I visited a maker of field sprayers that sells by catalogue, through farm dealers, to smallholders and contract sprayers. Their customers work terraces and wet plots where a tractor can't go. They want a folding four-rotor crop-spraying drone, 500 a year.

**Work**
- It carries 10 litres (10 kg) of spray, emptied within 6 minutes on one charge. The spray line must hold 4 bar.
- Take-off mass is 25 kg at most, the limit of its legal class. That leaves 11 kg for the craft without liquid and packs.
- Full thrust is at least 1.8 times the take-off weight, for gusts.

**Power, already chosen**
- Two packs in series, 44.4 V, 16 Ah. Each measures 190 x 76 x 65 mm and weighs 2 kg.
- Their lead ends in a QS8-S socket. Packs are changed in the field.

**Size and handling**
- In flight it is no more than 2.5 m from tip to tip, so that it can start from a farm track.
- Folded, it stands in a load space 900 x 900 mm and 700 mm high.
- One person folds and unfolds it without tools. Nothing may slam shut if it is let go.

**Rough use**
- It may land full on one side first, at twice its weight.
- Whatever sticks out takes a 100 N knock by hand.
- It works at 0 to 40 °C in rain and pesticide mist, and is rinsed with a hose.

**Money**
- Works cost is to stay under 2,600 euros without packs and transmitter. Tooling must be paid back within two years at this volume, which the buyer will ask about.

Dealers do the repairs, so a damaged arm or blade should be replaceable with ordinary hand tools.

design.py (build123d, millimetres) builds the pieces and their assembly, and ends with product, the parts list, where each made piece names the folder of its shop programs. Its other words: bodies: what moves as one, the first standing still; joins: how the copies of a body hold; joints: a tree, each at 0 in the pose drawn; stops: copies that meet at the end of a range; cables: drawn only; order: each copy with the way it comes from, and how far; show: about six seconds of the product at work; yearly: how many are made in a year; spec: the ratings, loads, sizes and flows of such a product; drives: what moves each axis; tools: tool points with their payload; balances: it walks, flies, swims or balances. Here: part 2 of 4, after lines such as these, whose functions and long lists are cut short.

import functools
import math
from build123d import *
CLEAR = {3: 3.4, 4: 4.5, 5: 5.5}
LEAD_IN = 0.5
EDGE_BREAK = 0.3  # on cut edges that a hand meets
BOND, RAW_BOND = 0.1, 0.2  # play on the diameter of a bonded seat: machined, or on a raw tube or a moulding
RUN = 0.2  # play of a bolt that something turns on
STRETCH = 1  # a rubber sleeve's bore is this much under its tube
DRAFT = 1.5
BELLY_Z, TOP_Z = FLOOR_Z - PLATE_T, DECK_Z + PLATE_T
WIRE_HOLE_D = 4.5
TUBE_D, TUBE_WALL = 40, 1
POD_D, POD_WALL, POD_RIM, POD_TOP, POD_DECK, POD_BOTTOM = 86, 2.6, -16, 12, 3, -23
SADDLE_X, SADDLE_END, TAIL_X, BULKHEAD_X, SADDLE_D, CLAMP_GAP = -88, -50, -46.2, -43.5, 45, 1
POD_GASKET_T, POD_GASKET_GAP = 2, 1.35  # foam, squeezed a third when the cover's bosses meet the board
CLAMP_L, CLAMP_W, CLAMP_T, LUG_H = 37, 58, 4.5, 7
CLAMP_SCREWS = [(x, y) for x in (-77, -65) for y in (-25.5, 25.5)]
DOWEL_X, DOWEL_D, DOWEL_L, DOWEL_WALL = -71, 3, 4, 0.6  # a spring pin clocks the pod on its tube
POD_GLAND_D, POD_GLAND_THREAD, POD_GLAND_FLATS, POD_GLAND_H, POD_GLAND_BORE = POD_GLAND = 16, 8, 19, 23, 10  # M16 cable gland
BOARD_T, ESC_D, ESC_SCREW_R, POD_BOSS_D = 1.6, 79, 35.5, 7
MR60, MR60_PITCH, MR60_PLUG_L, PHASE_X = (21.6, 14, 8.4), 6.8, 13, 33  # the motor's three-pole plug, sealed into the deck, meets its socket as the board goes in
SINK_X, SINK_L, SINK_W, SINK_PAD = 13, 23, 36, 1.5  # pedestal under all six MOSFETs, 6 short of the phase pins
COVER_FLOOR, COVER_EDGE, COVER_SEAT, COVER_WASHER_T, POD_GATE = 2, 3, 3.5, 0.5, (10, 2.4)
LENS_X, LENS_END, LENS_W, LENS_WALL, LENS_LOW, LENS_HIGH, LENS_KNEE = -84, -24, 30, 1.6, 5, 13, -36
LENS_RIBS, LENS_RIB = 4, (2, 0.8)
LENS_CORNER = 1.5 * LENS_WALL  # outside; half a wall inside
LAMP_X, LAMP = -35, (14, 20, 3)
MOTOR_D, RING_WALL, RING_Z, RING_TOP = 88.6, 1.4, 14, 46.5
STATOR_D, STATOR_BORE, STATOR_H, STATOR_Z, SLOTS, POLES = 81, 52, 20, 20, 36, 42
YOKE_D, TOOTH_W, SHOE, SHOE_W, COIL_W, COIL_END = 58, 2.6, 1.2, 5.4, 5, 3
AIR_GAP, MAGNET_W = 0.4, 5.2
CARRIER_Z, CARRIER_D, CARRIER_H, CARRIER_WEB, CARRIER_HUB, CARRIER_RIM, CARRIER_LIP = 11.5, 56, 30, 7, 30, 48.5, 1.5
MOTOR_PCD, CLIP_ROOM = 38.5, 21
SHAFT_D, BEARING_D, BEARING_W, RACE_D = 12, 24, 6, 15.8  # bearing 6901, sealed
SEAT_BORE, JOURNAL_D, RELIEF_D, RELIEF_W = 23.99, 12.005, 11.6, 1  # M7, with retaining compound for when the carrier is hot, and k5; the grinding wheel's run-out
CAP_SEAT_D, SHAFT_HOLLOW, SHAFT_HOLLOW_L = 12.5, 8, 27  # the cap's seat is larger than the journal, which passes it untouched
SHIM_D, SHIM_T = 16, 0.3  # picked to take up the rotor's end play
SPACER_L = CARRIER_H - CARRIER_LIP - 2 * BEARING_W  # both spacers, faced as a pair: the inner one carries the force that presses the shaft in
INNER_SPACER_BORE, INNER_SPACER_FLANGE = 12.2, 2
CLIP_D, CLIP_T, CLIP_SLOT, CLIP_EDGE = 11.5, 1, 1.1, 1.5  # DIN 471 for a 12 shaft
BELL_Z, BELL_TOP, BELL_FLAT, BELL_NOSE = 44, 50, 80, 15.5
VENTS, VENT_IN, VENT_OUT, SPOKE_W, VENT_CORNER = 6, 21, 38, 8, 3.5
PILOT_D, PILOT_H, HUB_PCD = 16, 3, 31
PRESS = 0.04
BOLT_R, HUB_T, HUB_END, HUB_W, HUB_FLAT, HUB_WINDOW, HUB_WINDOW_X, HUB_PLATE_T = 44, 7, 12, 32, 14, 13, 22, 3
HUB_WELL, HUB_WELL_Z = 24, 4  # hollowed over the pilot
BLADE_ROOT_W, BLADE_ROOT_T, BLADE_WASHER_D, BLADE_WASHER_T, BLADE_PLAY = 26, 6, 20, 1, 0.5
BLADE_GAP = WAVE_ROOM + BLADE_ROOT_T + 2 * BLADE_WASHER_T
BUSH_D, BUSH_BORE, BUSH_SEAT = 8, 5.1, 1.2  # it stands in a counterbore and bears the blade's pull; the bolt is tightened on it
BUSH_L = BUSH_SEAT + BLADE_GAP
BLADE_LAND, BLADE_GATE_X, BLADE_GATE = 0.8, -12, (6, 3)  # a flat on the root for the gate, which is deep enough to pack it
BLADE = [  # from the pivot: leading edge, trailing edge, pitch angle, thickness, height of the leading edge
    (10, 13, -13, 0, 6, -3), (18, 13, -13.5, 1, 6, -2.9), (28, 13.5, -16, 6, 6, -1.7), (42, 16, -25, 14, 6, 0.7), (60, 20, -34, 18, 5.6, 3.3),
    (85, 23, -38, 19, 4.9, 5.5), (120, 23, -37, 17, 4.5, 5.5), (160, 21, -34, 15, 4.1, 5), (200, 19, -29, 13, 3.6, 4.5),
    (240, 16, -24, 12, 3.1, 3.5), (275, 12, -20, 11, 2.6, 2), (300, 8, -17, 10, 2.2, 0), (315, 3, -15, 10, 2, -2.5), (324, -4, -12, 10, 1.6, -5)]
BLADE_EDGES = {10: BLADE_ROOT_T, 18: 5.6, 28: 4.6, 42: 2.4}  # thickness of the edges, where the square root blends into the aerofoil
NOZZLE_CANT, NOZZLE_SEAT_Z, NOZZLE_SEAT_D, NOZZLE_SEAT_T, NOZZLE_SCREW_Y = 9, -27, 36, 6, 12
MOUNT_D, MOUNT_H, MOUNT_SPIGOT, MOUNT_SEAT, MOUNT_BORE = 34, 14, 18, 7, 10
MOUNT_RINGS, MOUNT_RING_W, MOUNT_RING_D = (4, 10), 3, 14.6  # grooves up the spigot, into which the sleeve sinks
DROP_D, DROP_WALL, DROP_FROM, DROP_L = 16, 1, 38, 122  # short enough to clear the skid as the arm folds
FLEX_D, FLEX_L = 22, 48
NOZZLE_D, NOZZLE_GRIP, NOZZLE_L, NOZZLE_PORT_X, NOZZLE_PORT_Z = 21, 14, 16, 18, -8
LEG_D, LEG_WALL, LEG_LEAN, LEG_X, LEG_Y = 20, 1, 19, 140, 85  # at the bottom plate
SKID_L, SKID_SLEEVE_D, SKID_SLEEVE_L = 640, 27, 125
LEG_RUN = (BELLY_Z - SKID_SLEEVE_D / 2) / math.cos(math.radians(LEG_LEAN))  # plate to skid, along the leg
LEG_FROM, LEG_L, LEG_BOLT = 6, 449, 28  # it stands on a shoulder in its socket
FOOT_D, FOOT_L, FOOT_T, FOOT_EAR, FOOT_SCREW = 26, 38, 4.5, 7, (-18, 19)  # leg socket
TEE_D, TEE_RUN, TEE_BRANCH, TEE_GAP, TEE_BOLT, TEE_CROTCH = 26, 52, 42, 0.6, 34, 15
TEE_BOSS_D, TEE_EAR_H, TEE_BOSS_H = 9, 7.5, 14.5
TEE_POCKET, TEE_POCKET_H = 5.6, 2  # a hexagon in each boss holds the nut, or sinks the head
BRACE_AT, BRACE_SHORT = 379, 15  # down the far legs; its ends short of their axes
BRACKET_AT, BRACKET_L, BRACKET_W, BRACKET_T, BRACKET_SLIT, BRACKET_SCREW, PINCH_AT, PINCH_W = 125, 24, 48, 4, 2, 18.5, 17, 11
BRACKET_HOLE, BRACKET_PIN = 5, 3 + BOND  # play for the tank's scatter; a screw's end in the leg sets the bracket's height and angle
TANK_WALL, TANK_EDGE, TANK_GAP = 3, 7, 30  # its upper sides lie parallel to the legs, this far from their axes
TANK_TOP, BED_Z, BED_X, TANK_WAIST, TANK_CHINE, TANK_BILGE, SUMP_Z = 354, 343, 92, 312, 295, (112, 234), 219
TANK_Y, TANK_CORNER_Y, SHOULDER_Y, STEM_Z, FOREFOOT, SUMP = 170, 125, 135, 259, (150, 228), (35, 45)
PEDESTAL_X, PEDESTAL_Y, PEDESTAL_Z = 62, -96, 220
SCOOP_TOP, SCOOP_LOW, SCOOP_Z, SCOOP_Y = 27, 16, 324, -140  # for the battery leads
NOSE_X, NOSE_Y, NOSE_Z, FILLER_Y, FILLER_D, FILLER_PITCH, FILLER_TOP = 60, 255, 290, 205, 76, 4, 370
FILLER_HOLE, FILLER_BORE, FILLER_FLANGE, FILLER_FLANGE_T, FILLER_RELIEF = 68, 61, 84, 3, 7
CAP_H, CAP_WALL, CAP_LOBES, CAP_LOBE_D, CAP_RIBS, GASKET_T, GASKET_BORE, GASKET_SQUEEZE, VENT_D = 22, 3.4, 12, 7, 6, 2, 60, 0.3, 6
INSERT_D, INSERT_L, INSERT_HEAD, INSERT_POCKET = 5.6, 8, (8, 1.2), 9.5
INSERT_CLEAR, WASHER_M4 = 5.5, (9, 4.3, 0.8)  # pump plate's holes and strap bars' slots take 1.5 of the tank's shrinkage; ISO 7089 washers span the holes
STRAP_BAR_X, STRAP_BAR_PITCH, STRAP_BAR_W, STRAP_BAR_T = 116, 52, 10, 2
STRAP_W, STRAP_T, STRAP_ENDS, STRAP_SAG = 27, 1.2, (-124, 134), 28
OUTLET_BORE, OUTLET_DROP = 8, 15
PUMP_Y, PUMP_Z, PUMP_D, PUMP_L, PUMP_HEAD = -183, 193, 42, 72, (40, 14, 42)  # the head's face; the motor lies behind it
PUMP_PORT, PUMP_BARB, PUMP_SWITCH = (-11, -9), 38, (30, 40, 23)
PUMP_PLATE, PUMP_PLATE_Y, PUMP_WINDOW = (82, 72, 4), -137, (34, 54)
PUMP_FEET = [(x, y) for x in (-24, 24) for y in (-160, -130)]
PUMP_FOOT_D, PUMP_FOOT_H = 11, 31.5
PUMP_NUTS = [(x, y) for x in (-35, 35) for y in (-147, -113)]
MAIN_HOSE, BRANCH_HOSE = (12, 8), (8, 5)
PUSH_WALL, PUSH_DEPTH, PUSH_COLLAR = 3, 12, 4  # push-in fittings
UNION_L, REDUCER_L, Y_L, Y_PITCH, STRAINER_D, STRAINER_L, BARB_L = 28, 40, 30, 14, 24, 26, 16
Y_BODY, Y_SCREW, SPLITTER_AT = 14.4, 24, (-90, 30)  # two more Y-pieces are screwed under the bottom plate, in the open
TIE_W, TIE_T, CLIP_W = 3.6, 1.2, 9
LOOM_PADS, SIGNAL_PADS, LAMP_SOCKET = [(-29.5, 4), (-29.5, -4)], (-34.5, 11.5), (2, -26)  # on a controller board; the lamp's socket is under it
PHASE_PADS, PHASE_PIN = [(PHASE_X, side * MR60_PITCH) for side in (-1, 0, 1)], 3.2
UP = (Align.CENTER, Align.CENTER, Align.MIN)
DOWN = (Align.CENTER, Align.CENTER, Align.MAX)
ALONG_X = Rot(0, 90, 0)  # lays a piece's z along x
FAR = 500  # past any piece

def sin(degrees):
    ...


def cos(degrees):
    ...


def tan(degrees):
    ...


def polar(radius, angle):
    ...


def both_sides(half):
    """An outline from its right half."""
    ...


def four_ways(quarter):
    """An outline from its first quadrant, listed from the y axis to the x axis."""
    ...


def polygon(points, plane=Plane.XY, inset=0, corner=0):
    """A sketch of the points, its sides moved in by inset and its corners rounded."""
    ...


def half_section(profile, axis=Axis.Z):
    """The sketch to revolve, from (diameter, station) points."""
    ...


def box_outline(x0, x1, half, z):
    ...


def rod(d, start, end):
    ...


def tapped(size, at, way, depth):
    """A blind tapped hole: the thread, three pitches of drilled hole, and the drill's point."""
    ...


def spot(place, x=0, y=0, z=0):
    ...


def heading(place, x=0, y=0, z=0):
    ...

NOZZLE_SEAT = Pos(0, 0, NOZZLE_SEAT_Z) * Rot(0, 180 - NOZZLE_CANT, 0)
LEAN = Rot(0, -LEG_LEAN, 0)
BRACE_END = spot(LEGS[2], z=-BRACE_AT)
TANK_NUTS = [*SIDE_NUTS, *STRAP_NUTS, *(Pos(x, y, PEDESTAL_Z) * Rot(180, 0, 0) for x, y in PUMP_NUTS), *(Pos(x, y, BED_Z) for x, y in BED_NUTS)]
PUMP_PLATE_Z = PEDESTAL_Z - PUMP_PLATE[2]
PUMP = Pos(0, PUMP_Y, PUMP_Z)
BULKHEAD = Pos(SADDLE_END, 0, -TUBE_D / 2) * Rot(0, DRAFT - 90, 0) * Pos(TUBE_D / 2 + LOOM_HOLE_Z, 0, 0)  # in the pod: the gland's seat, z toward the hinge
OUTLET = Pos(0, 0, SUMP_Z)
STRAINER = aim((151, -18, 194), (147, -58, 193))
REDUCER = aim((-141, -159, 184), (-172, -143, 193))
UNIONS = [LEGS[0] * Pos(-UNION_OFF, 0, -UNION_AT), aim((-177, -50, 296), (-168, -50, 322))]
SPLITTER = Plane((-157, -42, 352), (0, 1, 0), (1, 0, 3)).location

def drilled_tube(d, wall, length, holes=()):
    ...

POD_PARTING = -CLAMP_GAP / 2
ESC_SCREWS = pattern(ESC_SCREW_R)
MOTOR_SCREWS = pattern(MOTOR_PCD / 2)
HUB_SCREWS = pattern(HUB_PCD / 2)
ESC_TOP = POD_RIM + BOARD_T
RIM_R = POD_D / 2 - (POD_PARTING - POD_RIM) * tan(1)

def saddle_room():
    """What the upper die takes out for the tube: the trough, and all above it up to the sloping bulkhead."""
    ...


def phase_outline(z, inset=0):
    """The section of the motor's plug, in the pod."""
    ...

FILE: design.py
def make_pod_housing(machined=True):
    lean, ceiling, half, rim = tan(DRAFT), POD_TOP - POD_DECK, SADDLE_D / 2, POD_RIM + POD_GASKET_GAP
    with BuildPart() as pod:
        loft([box_outline(LENS_X - 8 * lean, SADDLE_END + 2, LENS_W / 2 + 8 * lean, POD_BOTTOM + 8), box_outline(LENS_X, SADDLE_END + 1.5, LENS_W / 2, POD_BOTTOM)])  # seat of the lens
        loft([box_outline(LENS_X + 3, SADDLE_END - 1, LENS_W / 2 - 2.5, POD_BOTTOM + 8), box_outline(LENS_X + 2.5, SADDLE_END - 0.5, LENS_W / 2 - 2, POD_BOTTOM)], mode=Mode.SUBTRACT)
        add(rod(SADDLE_D, (SADDLE_X, 0, 0), (TAIL_X + 1, 0, 0)))
        for way, x, z in ((-1, SADDLE_X, POD_PARTING), (1, TAIL_X, POD_TOP)):
            split(bisect_by=Plane((x, 0, z), z_dir=(way * cos(DRAFT), 0, way * sin(DRAFT))), keep=Keep.BOTTOM)
        with BuildSketch(Plane.XY.offset(POD_PARTING)):
            with Locations((DOWEL_X, 0)):
                RectangleRounded(24, CLAMP_W, 4)
        extrude(amount=-LUG_H, taper=DRAFT)  # lugs for the clamp's screws
        revolve(half_section([(0, rim), (2 * RIM_R, rim), (POD_D, POD_PARTING), (POD_D - 0.6, POD_TOP - 1), (POD_D - 2.6, POD_TOP), (0, POD_TOP)]))
        loft([box_outline(SADDLE_END + 1 + shy, -half, half + 0.5 - shy, z) for z, shy in ((rim, 0.4), (POD_PARTING, 0), (POD_TOP, 0.4))], ruled=True)
        with Locations((POD_D / 2, 0, POD_PARTING)):
            Box(2, *POD_GATE, align=(Align.MAX, Align.CENTER, Align.CENTER))  # the gate's land
        add(saddle_room(), mode=Mode.SUBTRACT)
        inside, rise = RIM_R - POD_WALL, ceiling - rim
        revolve(half_section([(0, rim), (2 * inside, rim), (2 * (inside - rise * lean) + 0.1, ceiling - 1), (2 * (inside - rise * lean) - 2, ceiling), (0, ceiling)]), mode=Mode.SUBTRACT)
        for x, levels in ((TAIL_X, (POD_BOTTOM - 1, rim)), (BULKHEAD_X, (rim, ceiling))):  # room for the cover, and over the gasket's ledge for the loom
            loft([box_outline(x + (z - rim) * lean, 0, half - POD_WALL - (z - rim) * lean, z) for z in levels], mode=Mode.SUBTRACT)
        with BuildSketch(Plane.XY.offset(ESC_TOP)):
            with PolarLocations(ESC_SCREW_R, 4, start_angle=45):
                Circle(POD_BOSS_D / 2 - 0.3)
                Rectangle(inside - ESC_SCREW_R + 0.5, 3, align=(Align.MIN, Align.CENTER))
        extrude(amount=ceiling - ESC_TOP + 1, taper=-1)  # bosses for board and cover
        if machined:
            with Locations((0, 0, CARRIER_Z)):
                Cylinder((CARRIER_D + BOND) / 2, POD_DECK, align=UP, mode=Mode.SUBTRACT)  # pilot for the stator carrier
            for d, places in ((CLIP_ROOM, [(0, 0)]), (CLEAR[4], MOTOR_SCREWS), (3, CLAMP_SCREWS)):
                with Locations(*places):
                    Hole(d / 2)
            extrude(phase_outline(POD_TOP, -RAW_BOND / 2), -POD_DECK, mode=Mode.SUBTRACT)
            add([tapped(3, (x, y, ESC_TOP), (0, 0, 1), 8) for x, y in ESC_SCREWS], mode=Mode.SUBTRACT)
            add(rod(POD_GLAND_D, spot(BULKHEAD, z=1), spot(BULKHEAD, z=-POD_GLAND_THREAD)), mode=Mode.SUBTRACT)  # tapped M16 x 1.5
    return pod.part


def pod_clamp_section():
    with BuildSketch(Plane.YZ) as section:
        Circle(SADDLE_D / 2)
        Rectangle(CLAMP_W, CLAMP_GAP + 2 * CLAMP_T)
        Circle(TUBE_D / 2, mode=Mode.SUBTRACT)
        with Locations((0, CLAMP_GAP / 2)):
            Rectangle(POD_D, POD_D, align=(Align.CENTER, Align.MAX), mode=Mode.SUBTRACT)
        fillet(section.vertices(), 0.4)
    return section.sketch


def make_pod_clamp():
    with BuildPart() as clamp:
        extrude(pod_clamp_section(), CLAMP_L, dir=(1, 0, 0))
        with Locations(*((x - SADDLE_X, y) for x, y in CLAMP_SCREWS)):
            Hole(CLEAR[3] / 2)
        with Locations((DOWEL_X - SADDLE_X, 0)):
            Hole(DOWEL_D / 2)
    return clamp.part


COVER_TAIL = TAIL_X + 0.3
NOZZLE_SCREWS = [NOZZLE_SEAT * Pos(0, side * NOZZLE_SCREW_Y, 0) for side in (1, -1)]


def make_pod_cover(machined=True):
    floor, half, shy = POD_BOTTOM + COVER_FLOOR, SADDLE_D / 2, 0.3
    tail, inside, seat = COVER_TAIL, RIM_R - POD_WALL, NOZZLE_SEAT_D
    with BuildPart() as cover:
        revolve(half_section([(0, POD_BOTTOM), (2 * (RIM_R - COVER_EDGE), POD_BOTTOM), (2 * (RIM_R - shy), POD_BOTTOM + COVER_EDGE), (2 * RIM_R, POD_RIM), (0, POD_RIM)]))
        loft([box_outline(tail + shy, 0, half - 1, POD_BOTTOM), box_outline(tail, 0, half, POD_RIM)])
        revolve(half_section([(seat, POD_BOTTOM), (seat - 2 * shy, POD_BOTTOM - 10), (seat - 4.5, POD_BOTTOM - 10), (seat - 6, POD_BOTTOM)]))  # the nozzle's seat: a ring and two bosses
        with BuildSketch(Plane.XY.offset(POD_BOTTOM)):
            with PolarLocations(NOZZLE_SCREW_Y, 2, start_angle=90):
                Circle(POD_BOSS_D / 2 + 0.5)
                Rectangle(seat / 2 - 1.5 - NOZZLE_SCREW_Y, POD_BOSS_D + 1, align=(Align.MIN, Align.CENTER))
        extrude(amount=-6, taper=4)
        with Locations(NOZZLE_SEAT):
            Cylinder(seat / 2 + 3, 12, align=UP, mode=Mode.SUBTRACT)
        with BuildPart(mode=Mode.SUBTRACT):
            revolve(half_section([(0, floor), (2 * (inside - 1.5), floor), (2 * (inside - 0.2), floor + 1.3), (2 * inside, POD_RIM), (0, POD_RIM)]))
            loft([box_outline(tail + POD_WALL + shy, 0, half - POD_WALL - 1, floor), box_outline(tail + POD_WALL, 0, half - POD_WALL, POD_RIM)])
        with BuildSketch(Plane.XY.offset(POD_RIM)):
            with PolarLocations(ESC_SCREW_R, 4, start_angle=45):
                Circle(POD_BOSS_D / 2 + 0.8)
                Rectangle(inside - ESC_SCREW_R + 0.5, POD_BOSS_D, align=(Align.MIN, Align.CENTER))
        extrude(amount=floor - POD_RIM, taper=-3)
        with BuildSketch(Plane.XY.offset(POD_RIM - SINK_PAD)):
            with Locations((SINK_X, 0)):
                RectangleRounded(SINK_L, SINK_W, 2)
        extrude(amount=floor - POD_RIM + SINK_PAD - 0.5, taper=-3)
        if machined:
            for x, y in ESC_SCREWS:
                add([rod(CLEAR[3], (x, y, POD_BOTTOM), (x, y, 0)), rod(6, (x, y, POD_BOTTOM), (x, y, POD_BOTTOM + COVER_SEAT))], mode=Mode.SUBTRACT)
            add([rod(3, spot(screw, z=1), spot(screw, z=-NOZZLE_SEAT_T - 1)) for screw in NOZZLE_SCREWS], mode=Mode.SUBTRACT)
            with Locations((LAMP_X, 0)):
                Hole(WIRE_HOLE_D / 2)
    return cover.part


def make_pod_gasket():
    with BuildPart() as gasket:
        with BuildSketch():
            for inset, mode in ((0, Mode.ADD), (POD_WALL, Mode.SUBTRACT)):
                Circle(RIM_R - inset, mode=mode)
                Rectangle(-COVER_TAIL - inset, SADDLE_D - 2 * inset, align=(Align.MAX, Align.CENTER), mode=mode)
        extrude(amount=POD_GASKET_T)
    return gasket.part


def lens_form(skin):
    """Hangs from z = 0; skin below its outside."""
    side = [(LENS_X, 9), (LENS_X + 0.7, -LENS_LOW), (LENS_KNEE, -LENS_HIGH), (LENS_END - 1.2, -LENS_HIGH), (LENS_END, 9)]
    with BuildPart() as form:
        extrude(polygon(side, Plane.XZ, skin), LENS_W, both=True)
        extrude(polygon(both_sides([(LENS_W / 2 - skin, 0), (LENS_W / 2 - 1.5 - skin, -20)]), Plane.YZ), FAR, both=True, mode=Mode.INTERSECT)
        fillet(form.edges() - form.faces().sort_by(Axis.Z)[-1].edges(), LENS_CORNER - skin)
    return form.part


def make_light_lens():
    wide, high = LENS_RIB
    with BuildPart() as lens:
        add(lens_form(0))
        with BuildPart():
            extrude(polygon([(LENS_X + 4, -LENS_LOW), (LENS_X + 4.5, -LENS_LOW - high - 0.6), (LENS_KNEE, -LENS_HIGH - high), (LENS_END - 3, -LENS_HIGH - high), (LENS_END - 2.5, -LENS_LOW)], Plane.XZ), LENS_W, both=True)
            with BuildSketch(Plane.YZ):
                with Locations((0, -20)):
                    with GridLocations(LENS_W / (LENS_RIBS + 1), 1, LENS_RIBS, 1):
                        Polygon((-wide / 2 + 0.4, 0), (wide / 2 - 0.4, 0), (wide / 2 + 0.4, 20), (-wide / 2 - 0.4, 20), align=None)
            extrude(amount=FAR, both=True, mode=Mode.INTERSECT)
        add(lens_form(LENS_WALL), mode=Mode.SUBTRACT)
    return lens.part


def make_controller_board():
    with BuildPart() as board:
        Cylinder(ESC_D / 2, BOARD_T, align=UP)
        for d, places in ((3.2, ESC_SCREWS), (3.75, LOOM_PADS), (PHASE_PIN, PHASE_PADS)):
            with Locations(*places):
                Hole(d / 2)
    return board.part


def make_thermal_pad():
    with BuildPart() as pad:
        Box(SINK_L + 1, SINK_W + 1, SINK_PAD + 0.2, align=UP)
    return pad.part


def make_phase_socket():
    with BuildPart() as socket:
        extrude(phase_outline(0), MR60[1])
        extrude(phase_outline(MR60[1], 1), -7, mode=Mode.SUBTRACT)
    return socket.part


def make_phase_plug():
    with BuildPart() as plug:
        extrude(phase_outline(0), MR60_PLUG_L)
        extrude(phase_outline(0, 1 - PRESS / 2), -7)
        chamfer(plug.faces().sort_by(Axis.Z)[0].edges(), LEAD_IN)
    return plug.part


def make_lamp():
    with BuildPart() as lamp:
        Box(LAMP[0], LAMP[1], 1, align=DOWN)
        with GridLocations(1, 7, 1, 2):
            Box(5, 5, LAMP[2], align=DOWN)
    return lamp.part


# ---------------------------------------------------------------- motor
CARRIER_OUTSIDE = [(CARRIER_D - 0.6, 0), (CARRIER_D, 0.3), (CARRIER_D, STATOR_Z - CARRIER_Z), (STATOR_BORE - BOND / 2, STATOR_Z - CARRIER_Z),
                   (STATOR_BORE - BOND / 2, CARRIER_H - LEAD_IN), (STATOR_BORE - 2 * LEAD_IN, CARRIER_H)]
CARRIER_INSIDE = [(BEARING_D + 2 * LEAD_IN, 0), (SEAT_BORE, LEAD_IN), (SEAT_BORE, CARRIER_H - CARRIER_LIP), (CLIP_ROOM, CARRIER_H - CARRIER_LIP), (CLIP_ROOM, CARRIER_H)]


def make_stator_carrier():
    with BuildPart() as carrier:
        revolve(half_section([*CARRIER_OUTSIDE, *reversed(CARRIER_INSIDE)]))
        with BuildSketch(Plane.XY.offset(CARRIER_WEB)):
            Circle(CARRIER_RIM / 2)
            Circle(CARRIER_HUB / 2, mode=Mode.SUBTRACT)
        extrude(amount=CARRIER_H, mode=Mode.SUBTRACT)
        with Locations(*MOTOR_SCREWS):
            Hole(4 / 2)
    return carrier.part


def ring(outside, bore, height):
    with BuildPart() as part:
        Cylinder(outside / 2, height, align=UP)
        Hole(bore / 2)
    return part.part


def make_bearing_spacer():
    return ring(BEARING_D - BOND, CLIP_ROOM, SPACER_L)


INNER_SPACER_OUTSIDE = [(BELL_NOSE, SPACER_L), (BELL_NOSE, 2 * INNER_SPACER_FLANGE), (CLIP_ROOM - RUN * 2, 2 * INNER_SPACER_FLANGE), (CLIP_ROOM - RUN * 2, INNER_SPACER_FLANGE),
                        (BELL_NOSE, INNER_SPACER_FLANGE), (BELL_NOSE, 0)]
INNER_SPACER_INSIDE = [(INNER_SPACER_BORE + 2 * LEAD_IN, SPACER_L), (INNER_SPACER_BORE, SPACER_L - LEAD_IN), (INNER_SPACER_BORE, 0)]


def make_inner_spacer():
    """Its flange keeps it in the middle of the outer spacer until the shaft is through."""
    with BuildPart() as spacer:
        revolve(half_section([*INNER_SPACER_OUTSIDE, *reversed(INNER_SPACER_INSIDE)]))
    return spacer.part


def make_bearing_outer():
    return ring(BEARING_D, RACE_D + 0.4, BEARING_W)


def make_bearing_inner():
    return ring(RACE_D, SHAFT_D, BEARING_W)


@functools.cache
def make_stator():
    with BuildPart() as stack:
        with BuildSketch():
            Circle(YOKE_D / 2)
            with PolarLocations(STATOR_D / 2, SLOTS):
                Rectangle((STATOR_D - STATOR_BORE) / 2 - 1, TOOTH_W, align=(Align.MAX, Align.CENTER))
                Rectangle(SHOE, SHOE_W, align=(Align.MAX, Align.CENTER))
            Circle(STATOR_D / 2 - 0.01, mode=Mode.INTERSECT)
            Circle(STATOR_BORE / 2, mode=Mode.SUBTRACT)
        extrude(amount=STATOR_H)
    return stack.part


def make_windings():
    """A coil on each tooth, and the ring of wire that links them under the stack."""
    with BuildPart() as coil:
        with BuildSketch(Plane.YZ.offset(YOKE_D / 2 + 0.5)):
            with Locations((0, STATOR_H / 2)):
                SlotOverall(STATOR_H + 2 * COIL_END, COIL_W, rotation=90)
                Rectangle(TOOTH_W, STATOR_H, mode=Mode.SUBTRACT)
        extrude(amount=(STATOR_D - YOKE_D) / 2 - SHOE - 1)
    with BuildPart() as windings:
        with Locations((0, 0, -COIL_END - 0.5)):
            add(ring(YOKE_D + 12, YOKE_D + 6, 2))
        with PolarLocations(0, SLOTS):
            add(coil.part)
    return windings.part


RING_BORE = MOTOR_D - 2 * RING_WALL


def make_magnets():
    """The magnets in their thin cage."""
    with BuildPart() as magnets:
        with BuildSketch():
            Circle((RING_BORE - BOND) / 2)
            Circle(STATOR_D / 2 + AIR_GAP, mode=Mode.SUBTRACT)
            with PolarLocations(STATOR_D / 2 + AIR_GAP, POLES):
                Rectangle(2.4, math.pi * STATOR_D / POLES - MAGNET_W, mode=Mode.SUBTRACT)
        extrude(amount=STATOR_H)
    return magnets.part


def make_rotor_ring():
    with BuildPart() as rotor:
        add(ring(MOTOR_D, RING_BORE, RING_TOP - RING_Z))
        for k, size in enumerate((LEAD_IN, EDGE_BREAK)):  # its open end: the magnets' way in, and the outer edge
            chamfer(rotor.faces().sort_by(Axis.Z)[0].edges().sort_by(SortBy.RADIUS)[k], size)
    return rotor.part


NOSE_Z_LOW = CARRIER_Z + CARRIER_H - CARRIER_LIP - BELL_Z  # the cap's nose stands on the upper bearing
BELL_UNDER = [(BELL_NOSE, NOSE_Z_LOW), (BELL_NOSE, 0), (RING_BORE - 0.6, 0), (RING_BORE + 2 * PRESS, 0.5), (RING_BORE + 2 * PRESS, RING_TOP - BELL_Z), (MOTOR_D, RING_TOP - BELL_Z), (MOTOR_D, RING_TOP - BELL_Z + 1)]
BELL_OVER = [(BELL_FLAT, BELL_TOP - BELL_Z), BELL_UNDER[-1]]
BELL_INSIDE = [(CAP_SEAT_D + 2 * LEAD_IN, BELL_TOP - BELL_Z), (CAP_SEAT_D, BELL_TOP - BELL_Z - LEAD_IN), (CAP_SEAT_D, NOSE_Z_LOW)]


def bell_vents():
    with BuildSketch() as vents:
        Circle(VENT_OUT)
        Circle(VENT_IN, mode=Mode.SUBTRACT)
        with PolarLocations(VENT_OUT, VENTS):
            Rectangle(VENT_OUT, SPOKE_W, mode=Mode.SUBTRACT)
        fillet(vents.vertices(), VENT_CORNER)
    return vents.sketch


def make_bell_cap():
    with BuildPart() as cap:
        revolve(half_section([*BELL_UNDER, BELL_OVER[0], *BELL_INSIDE]))
        extrude(bell_vents(), BELL_TOP - BELL_Z, dir=(0, 0, 1), mode=Mode.SUBTRACT)
        with Locations(*HUB_SCREWS):
            Hole(4 / 2)
    return cap.part


SHAFT_GROOVE = CARRIER_Z - SHIM_T - BELL_TOP
SHAFT_END = SHAFT_GROOVE - CLIP_SLOT - CLIP_EDGE
SHAFT_STEP = NOSE_Z_LOW + BELL_Z - BELL_TOP + RELIEF_W  # where the cap's seat ends
SHAFT_OUTSIDE = [(SHAFT_D - 2 * LEAD_IN, SHAFT_END), (JOURNAL_D, SHAFT_END + LEAD_IN), (JOURNAL_D, SHAFT_STEP), (CAP_SEAT_D + PRESS, SHAFT_STEP + LEAD_IN), (CAP_SEAT_D + PRESS, 0),
                 (PILOT_D - BOND / 2, 0), (PILOT_D - BOND / 2, PILOT_H - LEAD_IN), (PILOT_D - BOND / 2 - 2 * LEAD_IN, PILOT_H)]
SHAFT_GROOVES = [(CLIP_D, CLIP_SLOT, SHAFT_GROOVE), (RELIEF_D, RELIEF_W, SHAFT_STEP), (CAP_SEAT_D - 0.3, RELIEF_W, 0)]  # diameter, width, upper edge


def make_motor_shaft():
    hollow = SHAFT_END + SHAFT_HOLLOW_L
    with BuildPart() as shaft:
        revolve(half_section([(0, hollow + SHAFT_HOLLOW / 2 / tan(70)), (SHAFT_HOLLOW, hollow), (SHAFT_HOLLOW, SHAFT_END), *SHAFT_OUTSIDE, (0, PILOT_H)]))
        for d, wide, z in SHAFT_GROOVES:
            with Locations((0, 0, z - wide)):
                add(ring(PILOT_D, d, wide), mode=Mode.SUBTRACT)
    return shaft.part


def make_circlip():
    with BuildPart() as clip:
        with BuildSketch():
            with Locations((0, 0.4)):
                Circle(CLIP_D / 2 + 1.4)
            with Locations((-3.3, -6.1), (3.3, -6.1)):
                Circle(1.8)
                Circle(0.8, mode=Mode.SUBTRACT)
            Circle(CLIP_D / 2, mode=Mode.SUBTRACT)
            Rectangle(3.2, CLIP_D, align=(Align.CENTER, Align.MAX), mode=Mode.SUBTRACT)
        extrude(amount=CLIP_T)
    return clip.part


# ---------------------------------------------------------------- propeller
HUB_BLOCK = BOLT_R - BLADE_ROOT_W / 2 - BLADE_PLAY  # its ends stop the folded blades


def hub_outline():
    with BuildSketch() as outline:
        add(polygon(four_ways([(HUB_FLAT, HUB_W / 2), (BOLT_R + HUB_END, HUB_END - 1)]), corner=HUB_END - 2))
        Circle(PILOT_D / 2, mode=Mode.SUBTRACT)
        with Locations((HUB_WINDOW_X, 0), (-HUB_WINDOW_X, 0)):
            Circle(HUB_WINDOW / 2, mode=Mode.SUBTRACT)
        with Locations(*HUB_SCREWS):
            Circle(CLEAR[4] / 2, mode=Mode.SUBTRACT)
    return outline.sketch


def make_propeller_hub():
    with BuildPart() as hub:
        extrude(hub_outline(), HUB_T + BLADE_GAP, dir=(0, 0, 1))
        with Locations((2 * HUB_BLOCK, 0, HUB_T), (-2 * HUB_BLOCK, 0, HUB_T)):
            Box(2 * HUB_BLOCK, 2 * HUB_W, BLADE_GAP, align=UP, mode=Mode.SUBTRACT)
        with Locations((BOLT_R, 0, HUB_T), (-BOLT_R, 0, HUB_T)):
            CounterBoreHole(5 / 2, (BUSH_D + BOND) / 2, BUSH_SEAT)
        with Locations((0, 0, HUB_WELL_Z)):
            Cylinder(HUB_WELL / 2, HUB_T + BLADE_GAP, align=UP, mode=Mode.SUBTRACT)
        Cone(PILOT_D / 2 + LEAD_IN, PILOT_D / 2, LEAD_IN, align=UP, mode=Mode.SUBTRACT)
    return hub.part


def make_hub_plate():
    with BuildPart() as plate:
        extrude(hub_outline(), HUB_PLATE_T, dir=(0, 0, 1))
        with Locations((BOLT_R, 0), (-BOLT_R, 0)):
            Hole((5 + RUN) / 2)
    return plate.part


def make_blade_bush():
    return ring(BUSH_D, BUSH_BORE, BUSH_L)


def aerofoil(x, lead, trail, pitch, thick, high):
    """A flat-bottomed section with a land at each edge; at the root the lands are its whole thickness."""
    land = BLADE_EDGES.get(x, BLADE_LAND)
    camber, shy = thick - land, land * tan(1) * (x in BLADE_EDGES)

    def at(along, up, shy=0):
        return lead - shy + (trail - lead + 2 * shy) * along, high - (lead - trail) * along * tan(pitch) + up
    with BuildSketch(Plane.YZ.offset(x)) as section:
        with BuildLine():
            Polyline(at(1, land, shy), at(1, 0), at(0, 0), at(0, land, shy))
            Spline(*(at(along, land + camber * up, shy) for along, up in ((0, 0), (0.05, 0.45), (0.15, 0.84), (0.32, 1), (0.55, 0.86), (0.8, 0.46), (1, 0))))
        make_face()
    return section.sketch


@functools.cache
def blade_wing():
    with BuildPart() as wing:
        loft([aerofoil(*row) for row in BLADE])
    return wing.part


def make_blade_ccw(drilled=True):
    with BuildPart() as blade:
        with BuildSketch(Plane.XY.offset(-BLADE_ROOT_T / 2)):
            Circle(BLADE_ROOT_W / 2)
            Rectangle(BLADE_ROOT_W, BLADE_ROOT_W, align=(Align.MIN, Align.CENTER))
            split(bisect_by=Plane.YZ.offset(BLADE_GATE_X))
        extrude(amount=BLADE_ROOT_T, taper=1)
        split(bisect_by=Plane.YZ.offset(BLADE[0][0]), keep=Keep.BOTTOM)
        add(blade_wing())
        if drilled:
            Hole((BUSH_D + RUN) / 2)
    return blade.part


def make_blade_cw(drilled=True):
    with BuildPart() as blade:
        mirror(make_blade_ccw(drilled), Plane.XZ)
    return blade.part

# ---------------------------------------------------------------- nozzle drop
MOUNT_OUTSIDE = [(DROP_D - 2 * LEAD_IN, MOUNT_H + MOUNT_SPIGOT), (DROP_D, MOUNT_H + MOUNT_SPIGOT - LEAD_IN), (DROP_D, MOUNT_H), (MOUNT_D - 2, MOUNT_H), (MOUNT_D, MOUNT_H - 1), (MOUNT_D, 0)]


def make_nozzle_mount():
    with BuildPart() as mount:
        revolve(half_section([*MOUNT_OUTSIDE, (MOUNT_BORE, 0), (MOUNT_BORE, MOUNT_H + MOUNT_SPIGOT)]))
        with Locations(*((0, 0, MOUNT_H + z) for z in MOUNT_RINGS)):
            add(ring(FLEX_D, MOUNT_RING_D, MOUNT_RING_W), mode=Mode.SUBTRACT)
        with Locations((0, NOZZLE_SCREW_Y, MOUNT_H), (0, -NOZZLE_SCREW_Y, MOUNT_H)):
            CounterBoreHole(CLEAR[3] / 2, 3, MOUNT_H - MOUNT_SEAT)
    return mount.part


def make_flex_sleeve():
    return drilled_tube(FLEX_D, (FLEX_D - DROP_D + STRETCH) / 2, FLEX_L)


def make_drop_tube():
    return drilled_tube(DROP_D, DROP_WALL, DROP_L)


def make_nozzle_body():
    """From the drop tube's end: a socket, a push-in port beside it, the anti-drip valve opposite, and a bayonet cap."""
    (hose_d, bore), x, cross = BRANCH_HOSE, NOZZLE_PORT_X, 6
    with BuildPart() as body:
        revolve(half_section([(DROP_D + BOND, -NOZZLE_GRIP), (NOZZLE_D, -NOZZLE_GRIP), (NOZZLE_D, NOZZLE_L - 4), (NOZZLE_D - 3, NOZZLE_L), (0, NOZZLE_L), (0, 0), (DROP_D + BOND, 0)]))
        add([rod(hose_d + 2 * PUSH_WALL, (x, 0, NOZZLE_PORT_Z), (x, 0, cross + 6)), rod(10, (-14, 0, cross), (x, 0, cross))])
        add([rod(hose_d, (x, 0, NOZZLE_PORT_Z), (x, 0, NOZZLE_PORT_Z + PUSH_DEPTH)), rod(bore, (x, 0, 0), (x, 0, cross + 3)), rod(bore - 1, (0, 0, cross), (x, 0, cross)), rod(6, (0, 0, 3), (0, 0, NOZZLE_L))], mode=Mode.SUBTRACT)
    return body.part


def make_nozzle_tip():
    with BuildPart() as tip:
        revolve(half_section([(4, -5), (6, -5), (6, 0), (13, 0), (13, 1.5), (10, 2), (9, 6), (1.2, 6), (1.2, 4), (4, 3)]))
        extrude(polygon([(0, 4.5), (1, 6.5), (-1, 6.5)], Plane.XZ), 10, both=True, mode=Mode.SUBTRACT)  # the slot that spreads the fan
    return tip.part


# ---------------------------------------------------------------- landing gear
FOOT_SEAT = FOOT_D / 2 + 1  # where the leg's bolt bears


def leg_socket_core():
    return Pos(0, 0, -FOOT_L) * Solid.make_cone(LEG_D / 2 - 1.6, LEG_D / 2 - 0.6, FOOT_L + 10)


def make_leg_socket(machined=True):
    """z up the leg; its flange lies on the bottom plate."""
    plate = Plane(LEAN.inverse())
    ear_x, ear_y = FOOT_SCREW
    plan = [(ear_x - FOOT_EAR, ear_y + FOOT_EAR), (ear_x + FOOT_EAR, ear_y + FOOT_EAR), (FOOT_D / 2 + 2, 9), (FOOT_D / 2 + 2, -9), (ear_x + FOOT_EAR, -ear_y - FOOT_EAR), (ear_x - FOOT_EAR, -ear_y - FOOT_EAR)]
    with BuildPart() as socket:
        with Locations((0, 0, 10)):
            Cone(FOOT_D / 2, FOOT_D / 2 + (FOOT_L + 10) * tan(1), FOOT_L + 10, align=DOWN)
        lean = (FOOT_L - LEG_BOLT) * tan(1)
        loft([box_outline(-FOOT_SEAT + lean - shift, FOOT_SEAT - lean + shift, 4 + shift, z) for z, shift in ((-FOOT_L + 3, 3 * tan(1)), (10, (FOOT_L + 10) * tan(1)))])  # flats for the bolt
        split(bisect_by=plate, keep=Keep.BOTTOM)
        loft([polygon(plan, plate, 0, FOOT_EAR - 1), polygon(plan, Plane(Pos(0, 0, -FOOT_T / cos(LEG_LEAN)) * plate.location), 0.2, FOOT_EAR - 1.2)])
        add(leg_socket_core(), mode=Mode.SUBTRACT)
        if machined:
            bore = LEG_D + RAW_BOND
            revolve(half_section([(0, -LEG_FROM), (bore, -LEG_FROM), (bore, LEAD_IN - FOOT_L), (bore + 2 * LEAD_IN, -FOOT_L), (0, -FOOT_L)]), mode=Mode.SUBTRACT)
            add([rod(CLEAR[4], spot(plate.location, ear_x, y, 1), spot(plate.location, ear_x, y, -FOOT_T - 1)) for y in (ear_y, -ear_y)], mode=Mode.SUBTRACT)
            add(rod(CLEAR[4], (-FOOT_D, 0, -LEG_BOLT), (FOOT_D, 0, -LEG_BOLT)), mode=Mode.SUBTRACT)
    return socket.part


LEG_HOLES = [(CLEAR[4], LEG_BOLT - LEG_FROM, (0, 0, 1), True), (CLEAR[3], LEG_RUN - TEE_BOLT - LEG_FROM, (0, 0, 1), True), (BRACKET_PIN, BRACKET_AT - LEG_FROM, (0, 0, -1), False)]
SKID_HOLES = [(CLEAR[3], SKID_L / 2 + side * LEG_Y, (0, 0, 1), True) for side in (-1, 1)]
BRACE_L = round(2 * (BRACE_END.X - BRACE_SHORT))
BRACE_HOLES = [(CLEAR[3], BRACE_L / 2 + side * (BRACE_END.X - TEE_BOLT), (0, 1, 0), True) for side in (-1, 1)]


def make_leg():
    return drilled_tube(LEG_D, LEG_WALL, LEG_L, LEG_HOLES)


def make_skid():
    with BuildPart() as skid:
        add(drilled_tube(LEG_D, LEG_WALL, SKID_L, SKID_HOLES))
        chamfer(skid.faces().filter_by(Axis.X).edges(), EDGE_BREAK)
    return skid.part


def make_cross_brace():
    return drilled_tube(LEG_D, LEG_WALL, BRACE_L, BRACE_HOLES)


def make_skid_sleeve():
    return drilled_tube(SKID_SLEEVE_D, (SKID_SLEEVE_D - LEG_D + STRETCH) / 2, SKID_SLEEVE_L)


def tee_bolts(angle):
    """Two in the crotches, one through the branch, and on a skid one through the run."""
    return [((TEE_CROTCH * cos(angle) + side * TEE_CROTCH) / sin(angle), TEE_CROTCH) for side in (1, -1)] + [polar(TEE_BOLT, angle)] + [(0, 0)] * (angle == 90)


def half_barrel(x0, x1):
    with BuildPart() as barrel:
        add(rod(TEE_D, (x0, 0, 0), (x1, 0, 0)))
        loft([box_outline(x0 + z * tan(DRAFT), x1 - z * tan(DRAFT), TEE_D, z) for z in (TEE_GAP / 2, TEE_D)], mode=Mode.INTERSECT)
    return barrel.part


def tee_troughs(angle):
    return [rod(LEG_D, (-TEE_RUN, 0, 0), (TEE_RUN, 0, 0)), rod(LEG_D, (*polar(LEG_D / 2 - 4, angle), 0), (*polar(2 * TEE_BRANCH, angle), 0))]


def tee_half(angle):
    """Half a clamshell tee: the run along x, the branch at an angle to it, the outside up."""
    with BuildPart() as tee:
        add(half_barrel(-TEE_RUN / 2, TEE_RUN / 2))
        add(half_barrel(0, TEE_BRANCH), rotation=(0, 0, angle))
        for (x, y), high in zip(tee_bolts(angle), (TEE_EAR_H, TEE_EAR_H, TEE_BOSS_H, TEE_BOSS_H)):
            with Locations((x, y, TEE_GAP / 2)):
                Cone(TEE_BOSS_D / 2 + 0.3, TEE_BOSS_D / 2, high + TEE_POCKET_H - TEE_GAP / 2, align=UP)
            with BuildSketch(Plane.XY.offset(high)):
                with Locations((x, y)):
                    RegularPolygon(TEE_POCKET / 2, 6, major_radius=False)
            extrude(amount=TEE_POCKET_H, taper=-1, mode=Mode.SUBTRACT)
        add(tee_troughs(angle), mode=Mode.SUBTRACT)
        with Locations(*((x, y, TEE_BOSS_H + 1) for x, y in tee_bolts(angle))):
            Cone(CLEAR[3] / 2, CLEAR[3] / 2 + 0.15, TEE_BOSS_H + 1, align=DOWN, mode=Mode.SUBTRACT)
    return tee.part


def make_skid_tee():
    return tee_half(90)


def make_brace_tee_a():
    return tee_half(90 - LEG_LEAN)


def make_brace_tee_b():
    with BuildPart() as tee:
        mirror(make_brace_tee_a(), Plane.YZ)
    return tee.part


def tank_bracket_section():
    """An omega: a ring round the leg, a neck for the pinch screw, and two feet on the tank."""
    with BuildSketch() as section:
        Circle(TEE_D / 2)
        Rectangle(TANK_GAP, PINCH_W, align=(Align.MAX, Align.CENTER))
        with Locations((-TANK_GAP, 0)):
            Rectangle(BRACKET_T, BRACKET_W, align=(Align.MIN, Align.CENTER))
        fillet(section.vertices().filter_by(lambda v: v.X < 0), 1)
        Circle(LEG_D / 2, mode=Mode.SUBTRACT)
    return section.sketch


def make_tank_bracket():
    with BuildPart() as bracket:
        extrude(tank_bracket_section(), BRACKET_L / 2, both=True)
        Box(TANK_GAP, BRACKET_SLIT, BRACKET_L, align=(Align.MAX, Align.CENTER, Align.CENTER), mode=Mode.SUBTRACT)
        add([rod(BRACKET_HOLE, (-TANK_GAP, y, 0), (0, y, 0)) for y in (BRACKET_SCREW, -BRACKET_SCREW)], mode=Mode.SUBTRACT)
        add(rod(3, (0, 0, 0), (TEE_D, 0, 0)), mode=Mode.SUBTRACT)  # tapped M3
        add([rod(CLEAR[3], (-PINCH_AT, -PINCH_W, 0), (-PINCH_AT, 0, 0)), rod(3, (-PINCH_AT, 0, 0), (-PINCH_AT, PINCH_W, 0))], mode=Mode.SUBTRACT)
    return bracket.part


# ---------------------------------------------------------------- tank
def tank_side(z):
    return LEG_X + (BELLY_Z - z) * tan(LEG_LEAN) - TANK_GAP / cos(LEG_LEAN)


TANK_X = tank_side(TANK_WAIST)


def tank_block(front, side, plan, skin):
    """The block that three outlines share, with rounded edges, skin below its outside."""
    with BuildPart() as block:
        extrude(polygon(front, Plane.XZ, TANK_EDGE), FAR, both=True)
        extrude(polygon(side, Plane.YZ, TANK_EDGE), FAR, both=True, mode=Mode.INTERSECT)
        extrude(polygon(plan, Plane.XY, TANK_EDGE), FAR, both=True, mode=Mode.INTERSECT)
        offset(amount=TANK_EDGE - skin, kind=Kind.ARC)
    return block.part


def crease(part, edge):
    """The angle at which the faces meet along an edge."""
    normals = [face.normal_at(edge @ 0.5) for face in part.faces() if any(edge.is_same(other) for other in face.edges())]
    return normals[0].get_angle(normals[-1])


@functools.cache
def tank_form(skin):
    """The tank as a solid, skin below its outside."""
    plan = four_ways([(BED_X, TANK_Y), (TANK_X, TANK_CORNER_Y)])
    whole, deep = four_ways([(FAR / 2 + 50, FAR / 2 + 50)]), BED_Z - 28
    hull = (both_sides([(SUMP[0], SUMP_Z), TANK_BILGE, (TANK_X, TANK_CHINE), (TANK_X, TANK_WAIST), (tank_side(BED_Z), BED_Z)]),
            both_sides([(SUMP[1], SUMP_Z), FOREFOOT, (TANK_Y, STEM_Z), (TANK_Y, BED_Z - 5), (TANK_Y - 8, BED_Z)]), plan)
    shoulder = both_sides([(TANK_Y - 4, deep), (SHOULDER_Y + 14, BED_Z), (SHOULDER_Y, TANK_TOP)])
    pedestal = (both_sides([(PEDESTAL_X, PEDESTAL_Z), (PEDESTAL_X + 1, TANK_CHINE)]), [(-TANK_Y, PEDESTAL_Z), (PEDESTAL_Y, PEDESTAL_Z), (PEDESTAL_Y, TANK_CHINE), (-TANK_Y, TANK_CHINE)], whole)
    nose = (both_sides([(NOSE_X - 14, STEM_Z - 10), (NOSE_X, TANK_CHINE), (NOSE_X, BED_Z)]), [(SHOULDER_Y - 20, STEM_Z - 22), (NOSE_Y - 14, NOSE_Z - 6), (NOSE_Y, TANK_CHINE + 6), (NOSE_Y, BED_Z), (SHOULDER_Y - 20, BED_Z)],
            both_sides([(NOSE_X + 20, 0), (NOSE_X + 20, NOSE_Y - 48), (NOSE_X - 28, NOSE_Y + 5)]))
    with BuildPart() as form:
        add(tank_block(*hull, skin))
        for side in (-1, 1):
            front = [(BED_X - 12, deep), (tank_side(deep) - 2, deep), (tank_side(TANK_TOP) - 1, TANK_TOP), (BED_X + 5, TANK_TOP)]
            add(tank_block([(side * x, z) for x, z in front], shoulder, four_ways([(BED_X - 1, TANK_Y - 1), (TANK_X - 1, TANK_CORNER_Y - 1)]), skin))
        add(tank_block(*pedestal, skin))
        add(tank_block(*nose, skin))
        if skin:  # the melt rounds the square corners where pedestal and nose meet the hull
            fillet([edge for edge in form.edges() if crease(form.part, edge) > 80], skin - 0.5)
        slope = Plane((0, -TANK_Y, SCOOP_Z), (1, 0, 0), (0, SCOOP_Y + TANK_Y, BED_Z - SCOOP_Z))
        extrude(polygon(both_sides([(SCOOP_LOW, 0), (SCOOP_TOP + 8, -30)]), slope, -skin, 4 + skin), 60, both=True, mode=Mode.SUBTRACT)
    return form.part


def insert_form(length):
    """Head and shank, down from z = 0."""
    head, high = INSERT_HEAD
    with BuildPart() as form:
        revolve(half_section([(0, 0), (head, 0), (head, -high), (INSERT_D, -high), (INSERT_D, -length), (0, -length)]))
    return form.part


def make_tank_insert():
    with BuildPart() as insert:
        add(insert_form(INSERT_L))
        Hole(4 / 2)
    return insert.part


INSERT_PINS = [nut * insert_form(INSERT_POCKET) for nut in TANK_NUTS]


def insert_boss():
    """The skin that grows over a pocket's pin."""
    d, deep = INSERT_D + 2 * TANK_WALL, INSERT_POCKET + TANK_WALL
    with BuildPart() as boss:
        revolve(half_section([(0, 0.5 - TANK_WALL), (d + 3, 0.5 - TANK_WALL), (d, -1 - TANK_WALL), (d, -deep), (0, -deep)]))
        fillet(boss.edges().filter_by(GeomType.CIRCLE).sort_by(Axis.Z)[0], TANK_WALL)
    return boss.part


def make_tank():
    boss = insert_boss()
    with BuildPart() as tank:
        add(tank_form(0))
        add(tank_form(TANK_WALL), mode=Mode.SUBTRACT)
        add([nut * boss for nut in TANK_NUTS])
        add(INSERT_PINS, mode=Mode.SUBTRACT)
        add(rod(MAIN_HOSE[0], spot(OUTLET, z=-1), spot(OUTLET, z=TANK_WALL + 2)), mode=Mode.SUBTRACT)
        add(rod(FILLER_HOLE, (0, FILLER_Y, BED_Z + 1), (0, FILLER_Y, BED_Z - TANK_WALL - 2)), mode=Mode.SUBTRACT)
    return tank.part


NECK_H, NECK_ROOT = FILLER_TOP - BED_Z, FILLER_D - 1.3 * FILLER_PITCH
NECK_THREAD = FILLER_FLANGE_T + FILLER_RELIEF  # where its thread ends


def make_filler_neck():
    """z = 0 is the tank's top, to which its flange is spin-welded."""
    with BuildPart() as neck:
        revolve(half_section([(FILLER_BORE, NECK_H), (NECK_ROOT, NECK_H), (FILLER_D, NECK_H - 2), (FILLER_D, NECK_THREAD), (NECK_ROOT, NECK_THREAD), (NECK_ROOT, FILLER_FLANGE_T),
                              (FILLER_FLANGE, FILLER_FLANGE_T), (FILLER_FLANGE, 0), (FILLER_HOLE - RUN, 0), (FILLER_HOLE - RUN, -TANK_WALL), (FILLER_BORE, -TANK_WALL)]))
    return neck.part


def make_filler_cap():
    """z = 0 is the inside of its top. The thread is 76 x 4."""
    r, drop = FILLER_D / 2 + CAP_WALL, CAP_H - CAP_WALL
    with BuildPart() as cap:
        revolve(half_section([(0, CAP_WALL), (2 * r - 3, CAP_WALL), (2 * r - 0.8, CAP_WALL - 1.2), (2 * r, -drop), (0, -drop)]))
        with Locations((0, 0, -drop)):
            with PolarLocations(r - 1.5, CAP_LOBES):
                Cone(CAP_LOBE_D / 2, CAP_LOBE_D / 2 - 0.5, drop, align=UP)
        with BuildSketch(Plane.XY.offset(CAP_WALL)):
            with PolarLocations(r / 2 + 2, CAP_RIBS):
                Rectangle(r - 16, 2)
        extrude(amount=2, taper=3)
        Cylinder(FILLER_D / 2, drop, align=DOWN, mode=Mode.SUBTRACT)
        Hole(VENT_D / 2)
    return cap.part


def make_cap_gasket():
    return ring(FILLER_D - 1, GASKET_BORE, GASKET_T)


def make_vent():
    with BuildPart() as vent:
        revolve(half_section([(2, -CAP_WALL - 3), (VENT_D - 1, -CAP_WALL - 3), (VENT_D + 1.5, -CAP_WALL), (VENT_D, -CAP_WALL), (VENT_D, 0), (14, 0), (14, 3), (11, 4.5), (0, 4.5), (0, 3), (2, 3)]))
    return vent.part


def make_strap_bar():
    with BuildPart() as bar:
        with BuildSketch():
            SlotCenterToCenter(STRAP_BAR_PITCH, STRAP_BAR_W, rotation=90)
            with GridLocations(1, STRAP_BAR_PITCH, 1, 2):
                SlotOverall(INSERT_CLEAR, CLEAR[4], rotation=90, mode=Mode.SUBTRACT)
        extrude(amount=STRAP_BAR_T)
    return bar.part


def make_strap():
    left, right = STRAP_ENDS
    bed, half = BED_Z - TANK_TOP, STRAP_W / 2
    under = [(left, 0), (-BED_X - 3, 0), (-BED_X + 12, bed), (BED_X - 12, bed), (BED_X + 3, 0), (right, 0)]
    with BuildPart() as strap:
        extrude(polygon(under + [(x, z + STRAP_T) for x, z in reversed(under)], Plane.XZ), FAR, both=True)
        with BuildSketch():
            add(polygon([(left, half), (-BED_X, half), (-30, half - STRAP_SAG), (0, 8), (BED_X, half), (right, half), (right, -half), (BED_X, -half), (72, -half - STRAP_SAG - 8),
                         (10, -half - STRAP_SAG), (-26, -half - STRAP_SAG - 18), (-70, -half - STRAP_SAG), (-BED_X, -half), (left, -half)], corner=6))
            Polygon((34, 0), (72, 0), (32, 110), (0, 110), align=None)
            with BuildLine():
                ThreePointArc((6, 0), (-13, 42), (-8, 110))
                Line((-8, 110), (-22, 110))
                ThreePointArc((-22, 110), (-22, 42), (-2, 0))
                Line((-2, 0), (6, 0))
            make_face()
        extrude(amount=FAR, both=True, mode=Mode.INTERSECT)
    return strap.part


def make_buckle():
    with BuildPart() as buckle:
        with BuildSketch():
            RectangleRounded(22, STRAP_W + 14, 6, align=(Align.MAX, Align.CENTER))
            with Locations((-11, 0)):
                RectangleRounded(12, STRAP_W + 1, 2, mode=Mode.SUBTRACT)
        extrude(amount=4)
    return buckle.part


# ---------------------------------------------------------------- pump and plumbing
def make_pump_plate():
    with BuildPart() as plate:
        with BuildSketch():
            RectangleRounded(*PUMP_PLATE[:2], 5)
            RectangleRounded(*PUMP_WINDOW, 5, mode=Mode.SUBTRACT)
            for d, places in ((INSERT_CLEAR, PUMP_NUTS), (4, PUMP_FEET)):
                with Locations(*((x, y - PUMP_PLATE_Y) for x, y in places)):
                    Circle(d / 2, mode=Mode.SUBTRACT)
        extrude(amount=PUMP_PLATE[2])
    return plate.part


def make_pump_motor():
    """From the head's face, along y: crank case and motor, hung from the plate by four feet."""
    top = PUMP_PLATE_Z - PUMP_Z
    with BuildPart() as motor:
        add(rod(PUMP_D, (0, PUMP_HEAD[1], 0), (0, PUMP_L, 0)))
        with Locations(*((x, y - PUMP_Y, top) for x, y in PUMP_FEET)):
            Cylinder(PUMP_FOOT_D / 2, PUMP_FOOT_H, align=DOWN)
        with Locations((0, PUMP_PLATE_Y - 8 - PUMP_Y, top)):
            Box(2 * PUMP_FEET[-1][0], 30, 10, align=DOWN)
        with Locations(*((x, y - PUMP_Y) for x, y in PUMP_FEET)):
            Hole(CLEAR[4] / 2)
        add([rod(30, (0, PUMP_HEAD[1], 0), (0, 28, 0)), rod(6.1, (0, 28, 0), (0, PUMP_L - 3, 0)), rod(22, (0, 35, 0), (0, PUMP_L - 9, 0))], mode=Mode.SUBTRACT)
    return motor.part


def make_pump_rotor():
    with BuildPart() as rotor:
        add([rod(6, (0, 18, 0), (0, PUMP_L - 3.2, 0)), rod(21, (0, 35.2, 0), (0, PUMP_L - 9.2, 0)), rod(22, (1.5, 16, 0), (1.5, 24, 0))])  # shaft, magnet, eccentric
    return rotor.part


def make_pump_head():
    """The valve head with its barbs, and the pressure switch on its face."""
    y, z = PUMP_PORT
    with BuildPart() as head:
        with BuildSketch(Plane.XZ):
            RectangleRounded(PUMP_HEAD[0], PUMP_HEAD[2], 9)
        extrude(amount=-PUMP_HEAD[1])
        for wide, long in ((PUMP_HEAD[0], 27), PUMP_SWITCH[:2]):
            with BuildSketch(Plane.XZ):
                with Locations((0, z)):
                    RectangleRounded(wide, PUMP_SWITCH[2] - (wide > PUMP_SWITCH[0]), 3)
            extrude(amount=long)
        add([rod(5, (x, 0, up), (x, -2, up)) for x, up in ((-15, 15), (15, 15), (0, 7))] + [rod(7, (0, -PUMP_SWITCH[1], z - 3), (0, -PUMP_SWITCH[1] - 2, z - 3))])  # screw heads
        add(rod(MAIN_HOSE[1], (-PUMP_BARB, y, z), (PUMP_BARB, y, z)))
        add([rod(6, (-PUMP_BARB, y, z), (PUMP_BARB, y, z)), rod(16, (0, y - 5, z), (0, PUMP_HEAD[1] - 3, z))], mode=Mode.SUBTRACT)  # ports and chamber
    return head.part


def make_tank_outlet():
    with BuildPart() as outlet:
        revolve(half_section([(0, TANK_WALL), (MAIN_HOSE[0], TANK_WALL), (MAIN_HOSE[0], 0), (28, 0), (28, -3), (15, -4), (15, -OUTLET_DROP - 7), (0, -OUTLET_DROP - 7)]))
        add(rod(MAIN_HOSE[1], (0, 0, -OUTLET_DROP), (12 + BARB_L, 0, -OUTLET_DROP)))
        add([rod(OUTLET_BORE, (0, 0, TANK_WALL), (0, 0, -OUTLET_DROP - 4)), rod(6, (0, 0, -OUTLET_DROP), (12 + BARB_L, 0, -OUTLET_DROP))], mode=Mode.SUBTRACT)
    return outlet.part


def make_strainer():
    d, end = MAIN_HOSE[1], STRAINER_L
    with BuildPart() as strainer:
        revolve(half_section([(6, -BARB_L), (d, -BARB_L), (d, 0), (STRAINER_D - 4, 0), (STRAINER_D, 3), (STRAINER_D, end - 3), (STRAINER_D - 4, end), (d, end), (d, end + BARB_L),
                              (6, end + BARB_L), (6, end - 3), (STRAINER_D - 6, end - 4), (STRAINER_D - 6, 4), (6, 3)]))
    return strainer.part


def straight_fitting(inlet, outlet, length):
    a, b = inlet[0] + 2 * PUSH_WALL, outlet[0] + 2 * PUSH_WALL
    with BuildPart() as body:
        revolve(half_section([(inlet[0], 0), (a, 0), (a, length / 2 - 3), (b - 2, length / 2), (b, length / 2 + 3), (b, length), (outlet[0], length),
                              (outlet[0], length - PUSH_DEPTH), (outlet[1], length - PUSH_DEPTH), (inlet[1], PUSH_DEPTH), (inlet[0], PUSH_DEPTH)]))
    return body.part


def make_union():
    return straight_fitting(BRANCH_HOSE, BRANCH_HOSE, UNION_L)


def make_reducer():
    return straight_fitting(MAIN_HOSE, BRANCH_HOSE, REDUCER_L)


def make_splitter():
    hose, bore = BRANCH_HOSE
    with BuildPart() as body:
        Cylinder(hose / 2 + PUSH_WALL, Y_L / 2, align=UP)
        with BuildSketch(Plane.XY.offset(Y_L / 2 - 4)):
            SlotCenterToCenter(Y_PITCH, Y_BODY)
        extrude(amount=Y_L / 2 + 4)
        with BuildSketch(Plane.XY.offset(PUSH_DEPTH + 1)):
            SlotCenterToCenter(Y_PITCH, bore)
        extrude(amount=Y_L - 2 * PUSH_DEPTH - 2, mode=Mode.SUBTRACT)
        for x, z, way in ((0, 0, 1), (Y_PITCH / 2, Y_L, -1), (-Y_PITCH / 2, Y_L, -1)):
            add([rod(hose, (x, 0, z), (x, 0, z + way * PUSH_DEPTH)), rod(bore - 0.2, (x, 0, z), (x, 0, z + way * Y_L / 2))], mode=Mode.SUBTRACT)
        add(rod(3 + RUN, (0, -Y_BODY, Y_SCREW), (0, Y_BODY, Y_SCREW)), mode=Mode.SUBTRACT)  # its fixing hole
    return body.part


def release_collar(hose):
    with BuildPart() as collar:
        revolve(half_section([(hose, 0), (hose + 3, 0), (hose + 3, 1), (hose + 5.5, 1), (hose + 5.5, PUSH_COLLAR - 0.6), (hose + 4.3, PUSH_COLLAR), (hose, PUSH_COLLAR)]))
    return collar.part


def make_hose_clip():
    with BuildPart() as clip:
        add(ring(MAIN_HOSE[0] + 1.6, MAIN_HOSE[0], CLIP_W))
        with Locations((MAIN_HOSE[0] / 2 + 0.2, 0, 1.5)):
            Box(3, 4, 6, align=(Align.MIN, Align.CENTER, Align.MIN))
    return clip.part


def hose(size, start, end, grips, via=()):
    """From one mouth to the next, both places with z along the flow; grips: how far it is pushed on at each."""
    first, last = heading(start, z=1), heading(end, z=1)
    a, b = start.position + first * (PUSH_COLLAR + 1), end.position - last * (PUSH_COLLAR + 1)
    with BuildPart() as tube:
        with BuildLine() as path:
            Line(start.position - first * grips[0], a)
            Spline(a, *via, b, tangents=(first, last))
            Line(b, end.position + last * grips[1])
        with BuildSketch(Plane(start.position - first * grips[0], z_dir=first)):
            Circle(size[0] / 2)
            Circle(size[1] / 2, mode=Mode.SUBTRACT)
        sweep(path=path.wire())
    return tube.part


PUMP_IN, PUMP_OUT = (PUMP * Pos(side * PUMP_BARB, *PUMP_PORT) * Rot(0, -90, 0) for side in (1, -1))
OUTLET_MOUTH = OUTLET * Pos(12 + BARB_L, 0, -OUTLET_DROP) * ALONG_X
STRAINER_IN, STRAINER_OUT = STRAINER * Pos(0, 0, -BARB_L), STRAINER * Pos(0, 0, STRAINER_L + BARB_L)
ON_BARB, PUSHED_IN = BARB_L - 1, PUSH_DEPTH


def make_sump_hose():
    return hose(MAIN_HOSE, OUTLET_MOUTH, STRAINER_IN, (ON_BARB, ON_BARB), [(75, 14, 202), (122, 34, 198)])


def make_suction_hose():
    return hose(MAIN_HOSE, STRAINER_OUT, PUMP_IN, (ON_BARB, ON_BARB), [(118, -140, 192), (84, -181, 187)])


def make_delivery_hose():
    return hose(MAIN_HOSE, PUMP_OUT, REDUCER, (ON_BARB, PUSHED_IN), [(-88, -184, 182)])


def make_lower_riser():
    return hose(BRANCH_HOSE, REDUCER * Pos(0, 0, REDUCER_L), UNIONS[0], (PUSHED_IN, PUSHED_IN), [(-198, -116, 205)])


def make_middle_riser():
    return hose(BRANCH_HOSE, UNIONS[0] * Pos(0, 0, UNION_L), UNIONS[1], (PUSHED_IN, PUSHED_IN))


def make_upper_riser():
    return hose(BRANCH_HOSE, UNIONS[1] * Pos(0, 0, UNION_L), SPLITTER, (PUSHED_IN, PUSHED_IN))
